**Hand-over note: safety valve for workshop air compressors**

The customer builds compressors and wants a small safety valve for their air receivers. It blows straight to the room; no outlet pipe or hand test gear is asked for. They take 100,000 a year.

**Fit**
- The port is G1/2 female to ISO 228-1, 12 mm deep. The face round it is raw, so nothing can seal there.
- Their line uses a 21 mm open spanner and up to 40 N m.
- Height is at most 80 mm from the inlet end to the highest point, also while blowing. Mass is at most 100 g, as the port shakes with the pump.

**Function**
- It opens at 10 kgf/cm² (9.81 bar), within 3%. The same valve must also be settable for their 8 and 12 bar receivers.
- At the 10 kgf/cm² setting it passes at least 2,500 l/min of free air by 10% over the opening pressure.
- At that setting it is tight at 8 bar, where the compressor cuts out, and it shuts again before the pressure falls below that.
- The attendant must see from outside that it has opened.

**Surroundings**
- Air from 0 to 150 °C with oil mist, and steady vibration.

**Setting**
- An approved workshop must be able to reset the valve. Nobody else may do so without leaving visible damage.
- Inspectors seal with twisted copper wire and a crimped lead. Wherever the wire is tied to the valve, it must stand a 100 N pull, so that the wire gives way first.

# The design

**What the air has to do**

Two demands pull against each other. The valve must open wide within 10% above its setting, yet shut again above 8 bar. The 80 mm height leaves little room for a long, soft spring.

I start with the flow. At 10% over, the receiver is at 10.8 bar, or 11.8 bar absolute. An ideal 7 mm bore (38.5 mm²) then passes about 0.107 kg/s, roughly 5,300 l/min of free air. I need just under half of that, which leaves room for losses. Two 5 mm side vents give 39.3 mm², slightly more than the bore. A 10 mm seat is tempting in a G1/2 body, but its 78.5 mm² would be twice the vent area, and with the same margin round the bore it would need a spring of about 107 N. I keep 7 mm.

The seal is a soft bead of 8.8 mm mean diameter on a flat seat. It encloses 60.8 mm², so 9.81 bar lifts it against 60 N.

**Making it pop**

A plain ball or plate, lifted only by the air inside its sealing circle, gains 6 N at 10% over. Against a 9.3 N/mm spring that is 0.64 mm of lift, and π × 7 × 0.64 opens only 14 mm². A 3 N/mm spring would lift further, but in the same wire and coil diameter it needs about 20 active coils. That is some 33 mm solid, where I have 22 mm.

So I make the disc a piston, 10.9 mm across in an 11 mm bore. Once the bead leaves the seat, air fills a 15 mm ring chamber and acts on the whole 93 mm² face. At 2.5 mm of lift the spring asks for 8.8 × 9.3 = 82 N. Full pressure on the face would give 101 N, and the difference covers the pressure lost on the way. The vents open into the ring chamber, where the disc never covers them. They lie opposite each other, so their side thrusts cancel.

Air that leaks past the piston must not build up behind it. The gap round the piston is 1.7 mm²; the gap round a 4 mm stem in a 5.5 mm hole is 11.2 mm². The spring's room therefore stays vented, and the stem needs no packing. The stem also shows the lift: it stands 11.3 mm out of the cap when shut.

**Spring and height**

The spring is 304 stainless wire, 1.5 mm thick, 10.5 mm outside, with 6.5 active coils and 28.5 mm free. Fitted at 22.2 mm it gives 6.3 × 9.3 = 59 N.

A solid adjusting screw above the spring would stack 5 mm of thread, a 2.5 mm nut and a 3.5 mm head on top of it. With the same stem showing, the tip would reach about 82 mm while open. I make the screw a hollow cap instead, so the spring sits inside the thread. The tip is then at 68.2 mm shut.

A sleeve on the disc guides the spring inside. It also stops the lift at 4.5 mm against the floor of the cap, with about 5 mm of coil travel left. A cross hole near the sleeve's end keeps the spring's room vented at that stop.

**Setting that stays put**

A staked spring plate would be simple, but no workshop could reset it. An M16 x 1 thread changes the opening pressure by 9.3 / 60.8, about 1.5 bar a turn. The 8 bar setting is 1.2 turns out and the 12 bar setting 1.4 turns in, of 2 available. A locknut at 8 N m clamps with roughly 8 / (0.2 × 0.016) = 2,500 N.

Two seal wires, each with its own lead, tie the screw's head to a brass peg in the barrel. With one wire and one hole in the head, the hole would stand 0.2 turn to one side of the peg at 8 bar, and the screw could be turned in by 0.4 turn, or 0.6 bar, with the wire whole. So the head has a wire hole at each corner, and the wires go to one corner on either side of the peg. Whichever way the screw turns, one of them pulls tight. A corner within 15° of the peg is passed over for the next one. At 15°, eye and hole are 18.5 mm apart. Each loop as drawn has about 5 mm of slack in its two legs, which lets that grow to 21 mm. This takes 0.13 turn, or 0.2 bar, which alone is within 3% even at 8 bar, but adds to any error in the setting. The slack must therefore be drawn out before crimping.

The peg sits where the wall round the guide is 3.75 mm thick, and ends 0.25 mm short of the bore. With 100 N at its tip, the spigot sees 100 × 5.4 / 4.3 = 126 MPa. The 2.2 mm eye takes both wires, each 1 mm thick, and there the peg sees 100 × 2.2 / 1.5 = 147 MPa. Two 0.5 mm copper strands break at about 0.39 × 220 = 86 N.

**Body and processes**

The inlet thread is sealed with tape and runs out before the hexagon. Its passage is drilled to 15 mm up to just below the seat. A 7 mm passage all the way would add about 22 g and take the valve past 100 g. The wall left under the thread root is 1.8 mm; at 40 N m it sees about 54 MPa in shear.

At 100,000 a year I hot forge the body hollow in CW617N and turn it from both ends. Cast brass can be porous, and cutting from 21 mm hexagon bar would start with about 130 g for a 47 g body. Any draft on the flats must come off the 21 mm, never be added to it. Vents and peg hole are drilled first, so that the boring removes their burrs. The fine thread has a relief behind it for the tool.

The screw and locknut come from C360 hexagon bar, the disc and peg from round bar. The stem is cut from C10C wire, sized, knurled and zinc plated. The pad is FKM, cured in the disc, because nitrile is doubtful at 150 °C. The spring is cold coiled. Wire and lead are bought.

**Putting it together**

The peg is pressed in first, and a plug gauge is passed through the guide. The stem is pressed into the disc with its pad. This poppet drops in from the top and the spring goes over its sleeve. The cap, with its locknut run up, is screwed in; at the first thread the spring resists with only 12 N. The valve is set on a test stand, locked, checked again, then wired and leaded.

**Against the brief**

- **Port and spanner:** the sizes are met, with a G1/2 thread on a 9 mm spigot and a 21 mm hexagon. Strength at 40 N m isn't shown. Besides the 54 MPa of shear, jamming the thread's runout can pull the wall with roughly 40 / (0.2 × 0.021) = 9,500 N, or 99 MPa. Together that is about 137 MPa, close to the yield of forged CW617N. Unless a closer sum clears it, the passage must be narrower, for which the mass has room. How tightly the tape seals this short parallel thread is to be tested.
- **Height:** met. The tip reaches 72.7 mm at the lift stop, and 73.9 mm with the screw out at 8 bar.
- **Mass:** met by calculation at about 84 g: body 47, screw 14, disc 10, the rest 13.
- **Opening pressure:** to be tested on the stand, valve by valve. 3% is about a fifth of a turn, so it is checked again after locking. At 150 °C the spring is about 4% softer, and a valve set cold would open that much too low. Either the cold setting goes up by 2%, which leaves 1% for all other errors, or the spring needs an alloy that softens less.
- **8 and 12 bar settings:** met by calculation. At 8 bar, 3.8 mm of thread still overlaps, 0.6 mm of it on the screw's end chamfer.
- **Flow:** to be tested. I estimate 3,400 l/min, and at least 85% of that over the piston's tolerance. Air at 150 °C takes off another sixth, which leaves the loosest piston about 2,400 l/min, too little; its tolerance must be narrowed.
- **Shutting above 8 bar:** to be tested. I expect 5 to 10% below the setting, and 14%, or 8.4 bar, at worst; about 8.1 bar with the spring hot.
- **Tightness at 8 bar:** to be tested. About 10 N is left on the bead.
- **Visible opening:** not met once the valve has shut. While it blows, the stem stands out about 2.5 mm further; afterwards nothing shows. Must the attendant still see then that it has opened? If so, it takes an indicator that stays up, and how the stem raises it and what holds it against the vibration have yet to be worked out. The model has none.
- **Temperature, oil and vibration:** FKM suits the air; spring relaxation and the locknut's hold are to be tested.
- **Reset and seal:** to be tested. A workshop cuts both wires, loosens the locknut and turns the screw. With the wires whole but as slack as drawn, the screw turns by about 0.13 turn, or 0.2 bar, before one of them is tight. The peg's bending stress is acceptable, at 147 MPa against a yield of about 310 MPa for half-hard C360, but its grip in the hole and the 0.45 mm wall beside the wire hole in the head need a pull test.
- **Volume:** the processes suit it; not costed.

The weak spots are my own trades. The spring is stiff: its force rises about 40% over the 2.5 mm of lift, so full lift depends on the disc's wider face and on the piston's play. At the stop the wire sees about 850 MPa, so loss of spring force needs checking. At the loosest piston fit the stem can tilt through almost all of its 0.75 mm gap in the cap, so I would check valves built that loose for rubbing.

design.py (build123d, millimetres) builds the pieces and their assembly, and ends with product, the parts list, where each made piece names the folder of its shop programs. Its other words: bodies: what moves as one, the first standing still; joins: how the copies of a body hold; joints: a tree, each at 0 in the pose drawn; after: joints that move first; holds_by: the pair that keeps a setting, or hand, or load; stops: copies that meet at the end of a range; springs: their two ends; cables: drawn only; order: each copy with the way it comes from, and how far; show: about six seconds of the product at work; stands: false if it is held, hung or bolted down; mounted: what a wall, door or bench holds; comes_out: pulls right out; part_of: the larger machine; yearly: how many are made in a year; spec: the ratings, loads, sizes and flows of such a product.

FILE: design.py
"""G1/2 brass spring safety valve, set to 10 kgf/cm2 and sealed with wire and lead."""
from math import cos, pi, radians, sin, tan

from build123d import *


EDGE, BEVEL, DRILL_POINT = 0.3, 30, 118

# Body; heights count from the inlet face
INLET_D, INLET_ROOT, INLET_PITCH = 20.955, 18.631, 1.814  # G1/2 A, ISO 228-1
INLET_L, INLET_CHAMFER, INLET_THREAD = 9, 1.3, 7.5  # the thread runs out before the hexagon and is sealed with tape
HEX_AF, HEX_H, HEX_CORNER, HEX_FACE = 21, 4.5, 24, 21.4
BARREL_D, BODY_L = 18.5, 41.5
THROAT_D, THROAT_L = 15, 18  # inlet passage; the wall round it bears 40 N m
SEAT_BORE, SEAT_Z = 7, 21.5  # flat seat; its bore is smaller than the two vents and passes about 3400 l/min
CHAMBER_D = 15  # ring round the disc that keeps both vents open at any lift
GUIDE_D, GUIDE_Z, GUIDE_TOP = 11, 27.5, 34.5  # bored H8; it guides the disc and parts the chamber from the spring's room
FINE_D, FINE_PITCH, FINE_CHAMFER = 16, 1, 0.6  # M16 x 1
CORE_D = FINE_D - FINE_PITCH
RELIEF_D, FINE_Z = 16.2, 36.5  # relief behind the thread
VENT_D, VENT_Z, VENT_DEPTH = 5, 24.5, 2.3
VENT_ANGLES = (85, 265)
PEG_Z, PEG_ANGLE = 32, 10
PEG_HOLE, PEG_DEPTH, PEG_SINK = 3.5, 5, 0.3  # reamed H7, with a sunk seat for the peg's shoulder

# Adjusting screw; heights count from its open end
SCREW_Z, SHANK_L = 36.5, 15.5
UNDERCUT_D, UNDERCUT_W = 14.6, 1.5  # relief for the threading tool
HEAD_AF, HEAD_H, HEAD_CORNER, HEAD_FACE = 17, 3.5, 19.4, 18.2
DOME_D, DOME_H, DOME_R = 14, 1.3, 22
RIM_D, RIM_H, RIM_R = 12, 0.7, 1.8  # rounded rim of the dome
POCKET_D, POCKET_L = 13, 18.5  # spring pocket
NEST_D, NEST_L = 11, 2.5  # its narrower end centres the spring
STEM_HOLE = 5.5  # the gap round the stem vents the spring's room
WIRE_HOLE, WIRE_HOLE_R = 1.2, 8.6
HEAD_TOP = SHANK_L + HEAD_H

# Locknut
NUT_AF, NUT_H, NUT_CORNER, NUT_FACE = 19, 2.5, 21.5, 20

# Poppet and spring. Once the bead has lifted, the air acts on the disc's whole face:
# the valve pops, reaches its working lift within 10% above the setting, and shuts 5 to 10% below it
DISC_D, DISC_H, DISC_CHAMFER = 10.9, 11, 0.2  # piston, turned to +-0.015
BOSS_D, BOSS_BORE = 7.2, 5.5  # sleeve that guides the spring and stops the lift on the pocket's floor
PORT_D, PORT_DROP = 3, 3  # cross hole that keeps the spring's room vented at that stop
SOCKET_Z, SOCKET_L, STEM_SINK = 6.5, 5.5, 0.15  # drilled for the stem, whose chamfer bottoms in the drill's cone
PAD_D, PAD_T = 9.8, 1  # 85 Shore A, vulcanised into the disc
KEY_NECK, KEY_D, KEY_H = 6, 7, 1.2  # dovetail behind the pad
BEAD_D, BEAD_R, PAD_SINK = 8.8, 0.5, 0.2  # sealing bead, which the spring flattens on the seat
STEM_D, STEM_L = 4, 40
KNURL_D, KNURL_L = 4.1, 4.5
SPRING_D, SPRING_WIRE, SPRING_COILS, SPRING_FREE = 10.5, 1.5, 6.5, 28.5  # 9.3 N/mm, 59 N as fitted
SET_BAR, TOP_BAR = 9.81, 12  # as set, on the bead's diameter; the highest setting
WORKING_LIFT, LIFT = 2.5, 4.5  # the stop leaves the working lift free at every setting
DISC_Z = SEAT_Z + BEAD_R - PAD_SINK
SPRING_Z = DISC_Z + DISC_H
SPRING_L = SCREW_Z + POCKET_L - SPRING_Z
BOSS_TOP = DISC_H + SPRING_L - LIFT
STEM_Z = DISC_Z + SOCKET_Z - STEM_SINK
TURN = 360 / FINE_PITCH  # degrees for each mm of the fine thread
SCREW_IN = SCREW_Z - GUIDE_TOP  # until its end meets the top of the guide
SCREW_OUT = BODY_L - SCREW_Z + 2 * FINE_PITCH  # until it is clear of the barrel
NUT_RUN = SCREW_Z + SHANK_L - BODY_L - NUT_H

# Peg, wire and lead
PEG_D, PEG_H, EYE_D, EYE_Z = 4, 5, 2.2, 2.8  # the eye takes both wires
SPIGOT_D, SPIGOT_END, SPIGOT_LEAD = 3.53, 3.5, 0.3  # pressed in to its shoulder; it ends short of the guide
STRAND_D, STRAND_R, LAY, LEAD_HOLE = 0.5, 0.15, 3.6, 0.9  # two strands, twisted once in each lay
LEAD_D, LEAD_T, LEAD_EDGE = 6.6, 2.4, 0.5
TO_PEG, TO_HEAD, TO_TAILS = 37, -56, (184, 200)  # where the wire leaves the lead
IN_EYE, AT_CORNER = -2.9, -30  # the first wire's angles from the peg; the second wire mirrors it
BULGE_D, BULGE_OFF, BULGE_ANGLE = 5, 1.6, 245  # lead squeezed out by the pliers
BITE_W, BITE_L, BITE_H, BITE_AT = 3.6, 3.2, 0.3, (0, -0.9)  # print of their jaw

ON_END = (Align.CENTER, Align.CENTER, Align.MIN)


def half(*points):
    """Half a section, from (diameter, height) pairs."""
    return [(d / 2, z) for d, z in points]


def point_depth(d):
    """Depth of a drill's cone."""
    return d / 2 / tan(radians(DRILL_POINT / 2))


def bevel_depth(corner_d, face_d):
    """Depth of the bevel at a hexagon's corner."""
    return (corner_d - face_d) / 2 * tan(radians(BEVEL))


def radial(angle, r, z):
    """A place at radius r with its z pointing outward; the angle counts from +y toward +x."""
    return Rot(0, 0, -angle) * Pos(0, r, z) * Rot(-90, 0, 0)


def hexagon(af, height, corner_d, face_d):
    """A hexagon on z = 0 with a corner on +y; its corners are turned off and bevelled on both faces."""
    bevel = bevel_depth(corner_d, face_d)
    with BuildPart() as part:
        with BuildSketch():
            RegularPolygon(af / 2, 6, major_radius=False, rotation=30)
        extrude(amount=height)
        with BuildSketch(Plane.XZ):
            Polygon(*half((0, 0), (face_d, 0), (corner_d, bevel), (corner_d, height - bevel), (face_d, height), (0, height)), align=None)
        revolve(axis=Axis.Z, mode=Mode.INTERSECT)
    return part.part


def drilled(d, depth):
    """The room that a drill leaves below z = 0."""
    with BuildPart() as part:
        with BuildSketch(Plane.XZ):
            Polygon(*half((0, 0), (0, -depth - point_depth(d)), (d, -depth), (d, 0)), align=None)
        revolve(axis=Axis.Z)
    return part.part


def make_body():
    with BuildPart() as body:
        with BuildSketch(Plane.XZ):
            Polygon(*half((0, 0), (INLET_D - 2 * INLET_CHAMFER, 0), (INLET_D, INLET_CHAMFER), (INLET_D, INLET_L),
                          (BARREL_D, INLET_L), (BARREL_D, BODY_L), (0, BODY_L)), align=None)
        revolve(axis=Axis.Z)
        with Locations((0, 0, INLET_L)):
            add(hexagon(HEX_AF, HEX_H, HEX_CORNER, HEX_FACE))
        with BuildSketch(Plane.XZ):  # seat, chamber, guide, relief and thread
            Polygon(*half((0, 0), (SEAT_BORE, 0), (SEAT_BORE, SEAT_Z), (CHAMBER_D, SEAT_Z), (CHAMBER_D, GUIDE_Z), (GUIDE_D, GUIDE_Z),
                          (GUIDE_D, GUIDE_TOP - EDGE), (GUIDE_D + 2 * EDGE, GUIDE_TOP), (RELIEF_D, GUIDE_TOP), (RELIEF_D, FINE_Z),
                          (FINE_D, FINE_Z), (FINE_D, BODY_L), (0, BODY_L)), align=None)
        revolve(axis=Axis.Z, mode=Mode.SUBTRACT)
        add(drilled(THROAT_D, THROAT_L), rotation=(180, 0, 0), mode=Mode.SUBTRACT)
        with Locations(*[radial(angle, BARREL_D / 2, VENT_Z) for angle in VENT_ANGLES]):
            add(drilled(VENT_D, VENT_DEPTH), mode=Mode.SUBTRACT)
        with Locations(radial(PEG_ANGLE, BARREL_D / 2, PEG_Z)):
            add(drilled(PEG_D, PEG_SINK), mode=Mode.SUBTRACT)
            Hole(PEG_HOLE / 2, depth=PEG_DEPTH)
    return body.part


def make_adjusting_screw():
    undercut_z = SHANK_L - UNDERCUT_W
    with BuildPart() as screw:
        with BuildSketch(Plane.XZ):
            Polygon(*half((0, 0), (FINE_D - 2 * FINE_CHAMFER, 0), (FINE_D, FINE_CHAMFER), (FINE_D, undercut_z),
                          (UNDERCUT_D, undercut_z), (UNDERCUT_D, SHANK_L), (0, SHANK_L)), align=None)
        revolve(axis=Axis.Z)
        with Locations((0, 0, SHANK_L)):
            add(hexagon(HEAD_AF, HEAD_H, HEAD_CORNER, HEAD_FACE))
        with BuildSketch(Plane.XZ):  # dome
            with BuildLine():
                foot, rim, crown = half((DOME_D, HEAD_TOP), (RIM_D, HEAD_TOP + RIM_H), (STEM_HOLE, HEAD_TOP + DOME_H))
                RadiusArc(foot, rim, -RIM_R)
                RadiusArc(rim, crown, -DOME_R)
                Polyline(crown, (0, HEAD_TOP + DOME_H), (0, HEAD_TOP), foot)
            make_face()
        revolve(axis=Axis.Z)
        add(drilled(POCKET_D, POCKET_L - NEST_L), rotation=(180, 0, 0), mode=Mode.SUBTRACT)
        Cylinder(NEST_D / 2, POCKET_L, align=ON_END, mode=Mode.SUBTRACT)
        Hole(STEM_HOLE / 2)
        with Locations(*[Rot(0, 0, 30 + 60 * k) * Pos(WIRE_HOLE_R, 0, HEAD_TOP) for k in range(6)]):  # one at each corner
            Hole(WIRE_HOLE / 2, depth=HEAD_H)
    return screw.part


def make_locknut():
    with BuildPart() as nut:
        add(hexagon(NUT_AF, NUT_H, NUT_CORNER, NUT_FACE), rotation=(0, 0, 30))
        Hole(FINE_D / 2)
    return nut.part


def make_disc():
    with BuildPart() as disc:
        Cylinder(DISC_D / 2, DISC_H, align=ON_END)
        chamfer(disc.edges().filter_by(GeomType.CIRCLE), DISC_CHAMFER)
        Cylinder(BOSS_D / 2, BOSS_TOP, align=ON_END)
        chamfer(disc.edges().sort_by(Axis.Z)[-1], DISC_CHAMFER)
        add(make_pad(), mode=Mode.SUBTRACT)
        with Locations((0, 0, BOSS_TOP)):
            add(drilled(BOSS_BORE, BOSS_TOP - SOCKET_Z - SOCKET_L), mode=Mode.SUBTRACT)
            add(drilled(STEM_D, BOSS_TOP - SOCKET_Z), mode=Mode.SUBTRACT)
        with Locations(Pos(0, 0, BOSS_TOP - PORT_DROP) * Rot(90, 0, 0)):
            Hole(PORT_D / 2)
    return disc.part


def make_pad():
    with BuildPart() as pad:
        with BuildSketch(Plane.XZ):
            Polygon(*half((0, 0), (PAD_D, 0), (PAD_D, PAD_T), (KEY_NECK, PAD_T), (KEY_D, PAD_T + KEY_H), (0, PAD_T + KEY_H)), align=None)
            with Locations((BEAD_D / 2, 0)):
                Circle(BEAD_R)
        revolve(axis=Axis.Z)
    return pad.part


def make_stem():
    with BuildPart() as stem:
        Cylinder(STEM_D / 2, STEM_L, align=ON_END)
        Cylinder(KNURL_D / 2, KNURL_L, align=ON_END)
        ends = stem.edges().sort_by(Axis.Z)
        chamfer([ends[0], ends[-1]], EDGE)
    return stem.part


def make_spring():
    with BuildPart() as spring:
        Cylinder(SPRING_D / 2, SPRING_L, align=ON_END)
        Hole(SPRING_D / 2 - SPRING_WIRE)
    return spring.part


def make_peg():
    with BuildPart() as peg:
        Cylinder(PEG_D / 2, PEG_H, align=ON_END)
        chamfer(peg.edges().sort_by(Axis.Z)[-1], EDGE)
        add(drilled(PEG_D, PEG_SINK))  # the shoulder has its seat's cone
        with Locations((0, 0, -SPIGOT_END)):
            Cylinder(SPIGOT_D / 2, SPIGOT_END, align=ON_END)
        chamfer(peg.edges().sort_by(Axis.Z)[0], SPIGOT_LEAD / 2, SPIGOT_LEAD, reference=peg.faces().sort_by(Axis.Z)[0])
        with Locations(Pos(0, 0, EYE_Z) * Rot(90, 0, 0)):
            Hole(EYE_D / 2)
    return peg.part


def make_lead_seal():
    with BuildPart() as lead:
        with BuildSketch():
            Circle(LEAD_D / 2)
            with PolarLocations(BULGE_OFF, 1, BULGE_ANGLE):
                Circle(BULGE_D / 2)
        extrude(amount=LEAD_T / 2, both=True)
        fillet(lead.edges().filter_by(GeomType.CIRCLE), LEAD_EDGE)
        with BuildSketch(Plane.XY.offset(LEAD_T / 2)):
            with Locations(BITE_AT):
                RectangleRounded(BITE_L, BITE_W, LEAD_EDGE, rotation=BULGE_ANGLE)
        extrude(amount=-BITE_H, taper=BEVEL, mode=Mode.SUBTRACT)
        with Locations(*[Rot(0, 0, angle) * Rot(0, 90, 0) for angle in (TO_PEG, TO_HEAD, *TO_TAILS)]):
            Cylinder(LEAD_HOLE / 2, LEAD_D, align=ON_END, mode=Mode.SUBTRACT)
    return lead.part


AXIS_Z = HEX_CORNER / 2
VALVE = Pos(0, 0, AXIS_Z) * Rot(90, 0, 0)
LEAD_AT = Pos(-5.6, -42.2, 25.3) * Rot(15, 8, 0)
OUTWARD = [0, -1, 0]
EYE_R = BARREL_D / 2 + EYE_Z


def on_axis(z):
    return [0, -z, AXIS_Z]


def over_peg(r, z, off=0):
    """A point in the plane of the peg, or off it by an angle round the valve."""
    return r * sin(radians(PEG_ANGLE + off)), -z, AXIS_Z + r * cos(radians(PEG_ANGLE + off))


def mirrored(point):
    """The matching point on the other side of the peg."""
    aside = Vector(cos(radians(PEG_ANGLE)), 0, -sin(radians(PEG_ANGLE)))
    return point - aside * (2 * aside.dot(point - Vector(0, 0, AXIS_Z)))


def second_lead():
    """Place of the second lead, turned over so that its holes meet the mirrored wire."""
    centre, side, top = [mirrored((LEAD_AT * Pos(*p)).position) for p in ((0, 0, 0), (1, 0, 0), (0, 0, 1))]
    return Plane(centre, side - centre, centre - top).location


def in_lead(angle, r=LEAD_D / 2):
    return (LEAD_AT * Rot(0, 0, angle) * Pos(r, 0, 0)).position


def seal_wire():
    """From one tail through the lead, the peg and the screw's head, and back through the lead to the other tail."""
    return Spline(
        (-28.3, -46.2, 25), (-20.2, -43.9, 25), (-13.7, -42.7, 25), in_lead(TO_TAILS[0]), in_lead(0, 0), in_lead(TO_PEG),
        (-1.7, -35.6, 24.8), (-0.8, -31, 24.4), (0.7, -29, 24), over_peg(EYE_R, PEG_Z - PEG_D / 2, IN_EYE), over_peg(EYE_R, PEG_Z, IN_EYE),
        over_peg(EYE_R, PEG_Z + PEG_D / 2, IN_EYE), (-0.4, -43.9, 22.9), over_peg(WIRE_HOLE_R, SCREW_Z + SHANK_L, AT_CORNER),
        over_peg(WIRE_HOLE_R, SCREW_Z + SHANK_L + HEAD_H / 2, AT_CORNER), over_peg(WIRE_HOLE_R, SCREW_Z + HEAD_TOP, AT_CORNER),
        (-2.4, -56.3, 21), (-1.6, -56, 22.4), (-1.2, -53.3, 23.5), (-2, -49.1, 24.2), in_lead(TO_HEAD), in_lead(0, 0),
        in_lead(TO_TAILS[1]), (-13.2, -43.5, 25), (-19.5, -45, 25), (-24.1, -47.1, 25), (-28.6, -49.8, 25))


def strand(phase, side=1):
    """One strand of a wire, with a point at each quarter of a twist; side -1 is the second wire."""
    path = seal_wire()
    steps = round(4 * path.length / LAY)
    points = []
    for k in range(steps + 1):
        along = path % (k / steps)
        place = Plane(path @ (k / steps), along.cross(Axis.Z.direction), along).location * Rot(0, 0, phase + side * 90 * k)
        way = along + place.y_axis.direction * (side * 2 * pi * STRAND_R / LAY)
        at = (place * Pos(STRAND_R, 0, 0)).position
        if side < 0:
            at, way = mirrored(at), mirrored(at + way) - mirrored(at)
        points.append(["frame", list(at), list(way)])
    return {"d": STRAND_D, "finish": "copper", "through": points}


if __name__ == "__main__":
    assembly = Compound(children=[
        VALVE * make_body(),  # Body-1
        VALVE * radial(PEG_ANGLE, BARREL_D / 2, PEG_Z) * make_peg(),  # Peg-1
        VALVE * Pos(0, 0, DISC_Z) * make_disc(),  # Disc-1
        VALVE * Pos(0, 0, DISC_Z) * make_pad(),  # Pad-1
        VALVE * Pos(0, 0, STEM_Z) * make_stem(),  # Stem-1
        VALVE * Pos(0, 0, SPRING_Z) * make_spring(),  # Spring-1
        VALVE * Pos(0, 0, SCREW_Z) * Rot(0, 0, 90 - PEG_ANGLE) * make_adjusting_screw(),  # Adjusting screw-1
        VALVE * Pos(0, 0, BODY_L) * make_locknut(),  # Locknut-1
        LEAD_AT * make_lead_seal(),  # Lead seal-1
        second_lead() * make_lead_seal(),  # Lead seal-2
    ])

product = {
    "name": "G1/2 brass safety valve, 10 kgf/cm2",
    "yearly": 100000,
    "pieces": {
        "Body": {"folder": "body", "material": "brass CW617N", "finish": "brass", "threads": [
            {"male": True, "d": INLET_D, "pitch": INLET_PITCH, "from": [0, 0, 0], "to": [0, 0, INLET_THREAD]},
            {"male": False, "d": FINE_D, "pitch": FINE_PITCH, "from": [0, 0, BODY_L], "to": [0, 0, FINE_Z]}]},
        "Adjusting screw": {"folder": "adjusting_screw", "material": "brass C360", "finish": "brass", "threads": [
            {"male": True, "d": FINE_D, "pitch": FINE_PITCH, "from": [0, 0, 0], "to": [0, 0, SHANK_L - UNDERCUT_W]}]},
        "Locknut": {"folder": "locknut", "material": "brass C360", "finish": "brass", "threads": [
            {"male": False, "d": FINE_D, "pitch": FINE_PITCH, "from": [0, 0, 0], "to": [0, 0, NUT_H]}]},
        "Disc": {"folder": "disc", "material": "brass C360", "finish": "brass"},
        "Pad": {"folder": "pad", "material": "rubber FKM", "finish": "black rubber"},
        "Stem": {"folder": "stem", "material": "cold-heading steel C10C", "finish": "#cfc98f zinc"},
        "Spring": {"folder": "spring", "material": "stainless steel 304", "finish": "stainless steel"},
        "Peg": {"folder": "peg", "material": "brass C360", "finish": "brass"},
        "Lead seal": {"bought": "lead seal 7 mm, crimped", "material": "lead", "finish": "#8f9499 metal"},
    },
    "bodies": {"frame": ["Body-1", "Peg-1", "Lead seal-1", "Lead seal-2"], "poppet": ["Disc-1", "Pad-1", "Stem-1"],
               "screw": ["Adjusting screw-1"], "nut": ["Locknut-1"]},
    "joins": [["Peg-1", "Body-1", "press"], ["Pad-1", "Disc-1", "overmould"], ["Stem-1", "Disc-1", "press"]],
    "joints": [
        {"name": "lift", "type": "slide", "on": "frame", "moves": "poppet", "at": on_axis(SEAT_Z), "axis": OUTWARD,
         "range": [0, LIFT], "holds_by": "load"},  # the air lifts it and the spring shuts it
        # 1.5 bar a turn: 8 bar at 1.2 turns out, 12 bar at 1.4 turns in. The wires must be cut before the screw turns
        {"name": "adjust", "type": "screw", "on": "frame", "moves": "screw", "at": on_axis(BODY_L), "axis": OUTWARD,
         "pitch": FINE_PITCH, "range": [-SCREW_IN * TURN, SCREW_OUT * TURN], "comes_out": True,
         "after": {"lock": (SCREW_IN + FINE_PITCH) * TURN}, "holds_by": ["Locknut-1", "Body-1"]},
        {"name": "lock", "type": "screw", "on": "screw", "moves": "nut", "at": on_axis(BODY_L), "axis": OUTWARD,
         "pitch": FINE_PITCH, "range": [0, NUT_RUN * TURN], "holds_by": ["Locknut-1", "Body-1"]},  # tightened to 8 N m
    ],
    "stops": [{"joint": "lift", "at": 0, "between": ["Pad-1", "Body-1"]},
              {"joint": "lift", "at": LIFT, "between": ["Disc-1", "Adjusting screw-1"]},
              {"joint": "adjust", "at": -SCREW_IN * TURN, "between": ["Adjusting screw-1", "Body-1"]},
              {"joint": "lock", "at": 0, "between": ["Locknut-1", "Body-1"]},
              {"joint": "lock", "at": NUT_RUN * TURN, "between": ["Locknut-1", "Adjusting screw-1"]}],
    "springs": [{"copy": "Spring-1", "from": ["poppet", on_axis(SPRING_Z)], "to": ["screw", on_axis(SPRING_Z + SPRING_L)]}],
    "cables": [strand(0), strand(180), strand(0, -1), strand(180, -1)],  # two bought wires that tie the screw to the peg; they stand on the frame
    "order": [
        {"put": ["Body-1"]},
        {"put": ["Peg-1"], "from": [sin(radians(PEG_ANGLE)), 0, cos(radians(PEG_ANGLE))], "travel": 10},
        {"group": "poppet", "steps": [{"put": ["Disc-1"]}, {"put": ["Pad-1"], "from": [0, 1, 0], "travel": 10},
                                      {"put": ["Stem-1"], "from": OUTWARD, "travel": 10}]},
        {"put": ["@poppet"], "from": OUTWARD, "travel": 25},
        {"put": ["Spring-1"], "from": OUTWARD, "travel": 45},
        {"group": "cap", "steps": [{"put": ["Adjusting screw-1"]}, {"put": ["Locknut-1"], "from": [0, 1, 0], "travel": 15}]},
        {"put": ["@cap"], "from": OUTWARD, "travel": 40},
        {"put": ["Lead seal-1"], "from": [0, 0, 1], "travel": 10},  # slid over the wire's ends and crimped
        {"put": ["Lead seal-2"], "from": [0, 0, 1], "travel": 10},
    ],
    "show": [{"move": {"lift": PAD_SINK}, "seconds": 1.2}, {"move": {"lift": WORKING_LIFT}, "seconds": 0.3}, {"move": {"lift": 1.2}, "seconds": 1.3},
             {"move": {"lift": 0}, "seconds": 0.3}, {"move": {"lift": PAD_SINK}, "seconds": 1.2}, {"move": {"lift": WORKING_LIFT}, "seconds": 0.3},
             {"move": {"lift": 1.2}, "seconds": 1.1}, {"move": {"lift": 0}, "seconds": 0.3}],
    "stands": False, "mounted": ["Body-1"], "part_of": "air compressor",  # in use it stands upright in the receiver
    "spec": {
        "size": [None, STEM_Z + STEM_L, None], "grams": 84, "mates": [["Body-1", "G1/2"]],
        "work": [{"drive": "lift", "by": "fluid", "out": "lift", "travel": LIFT}],
        "loads": [{"in": "Body-1", "bar": TOP_BAR}, {"joint": "lock", "newton_metres": 8},
                  {"on": "Peg-1", "newtons": 100, "way": OUTWARD, "at": over_peg(BARREL_D / 2 + PEG_H, PEG_Z)}],
        "flows": [{"of": "air", "bar": SET_BAR, "in": on_axis(1), "out": list((VALVE * radial(VENT_ANGLES[0], FINE_D / 2, VENT_Z)).position),
                   "open": {"lift": WORKING_LIFT}, "shut": {"lift": 0}, "bore": VENT_D}],
    },
}
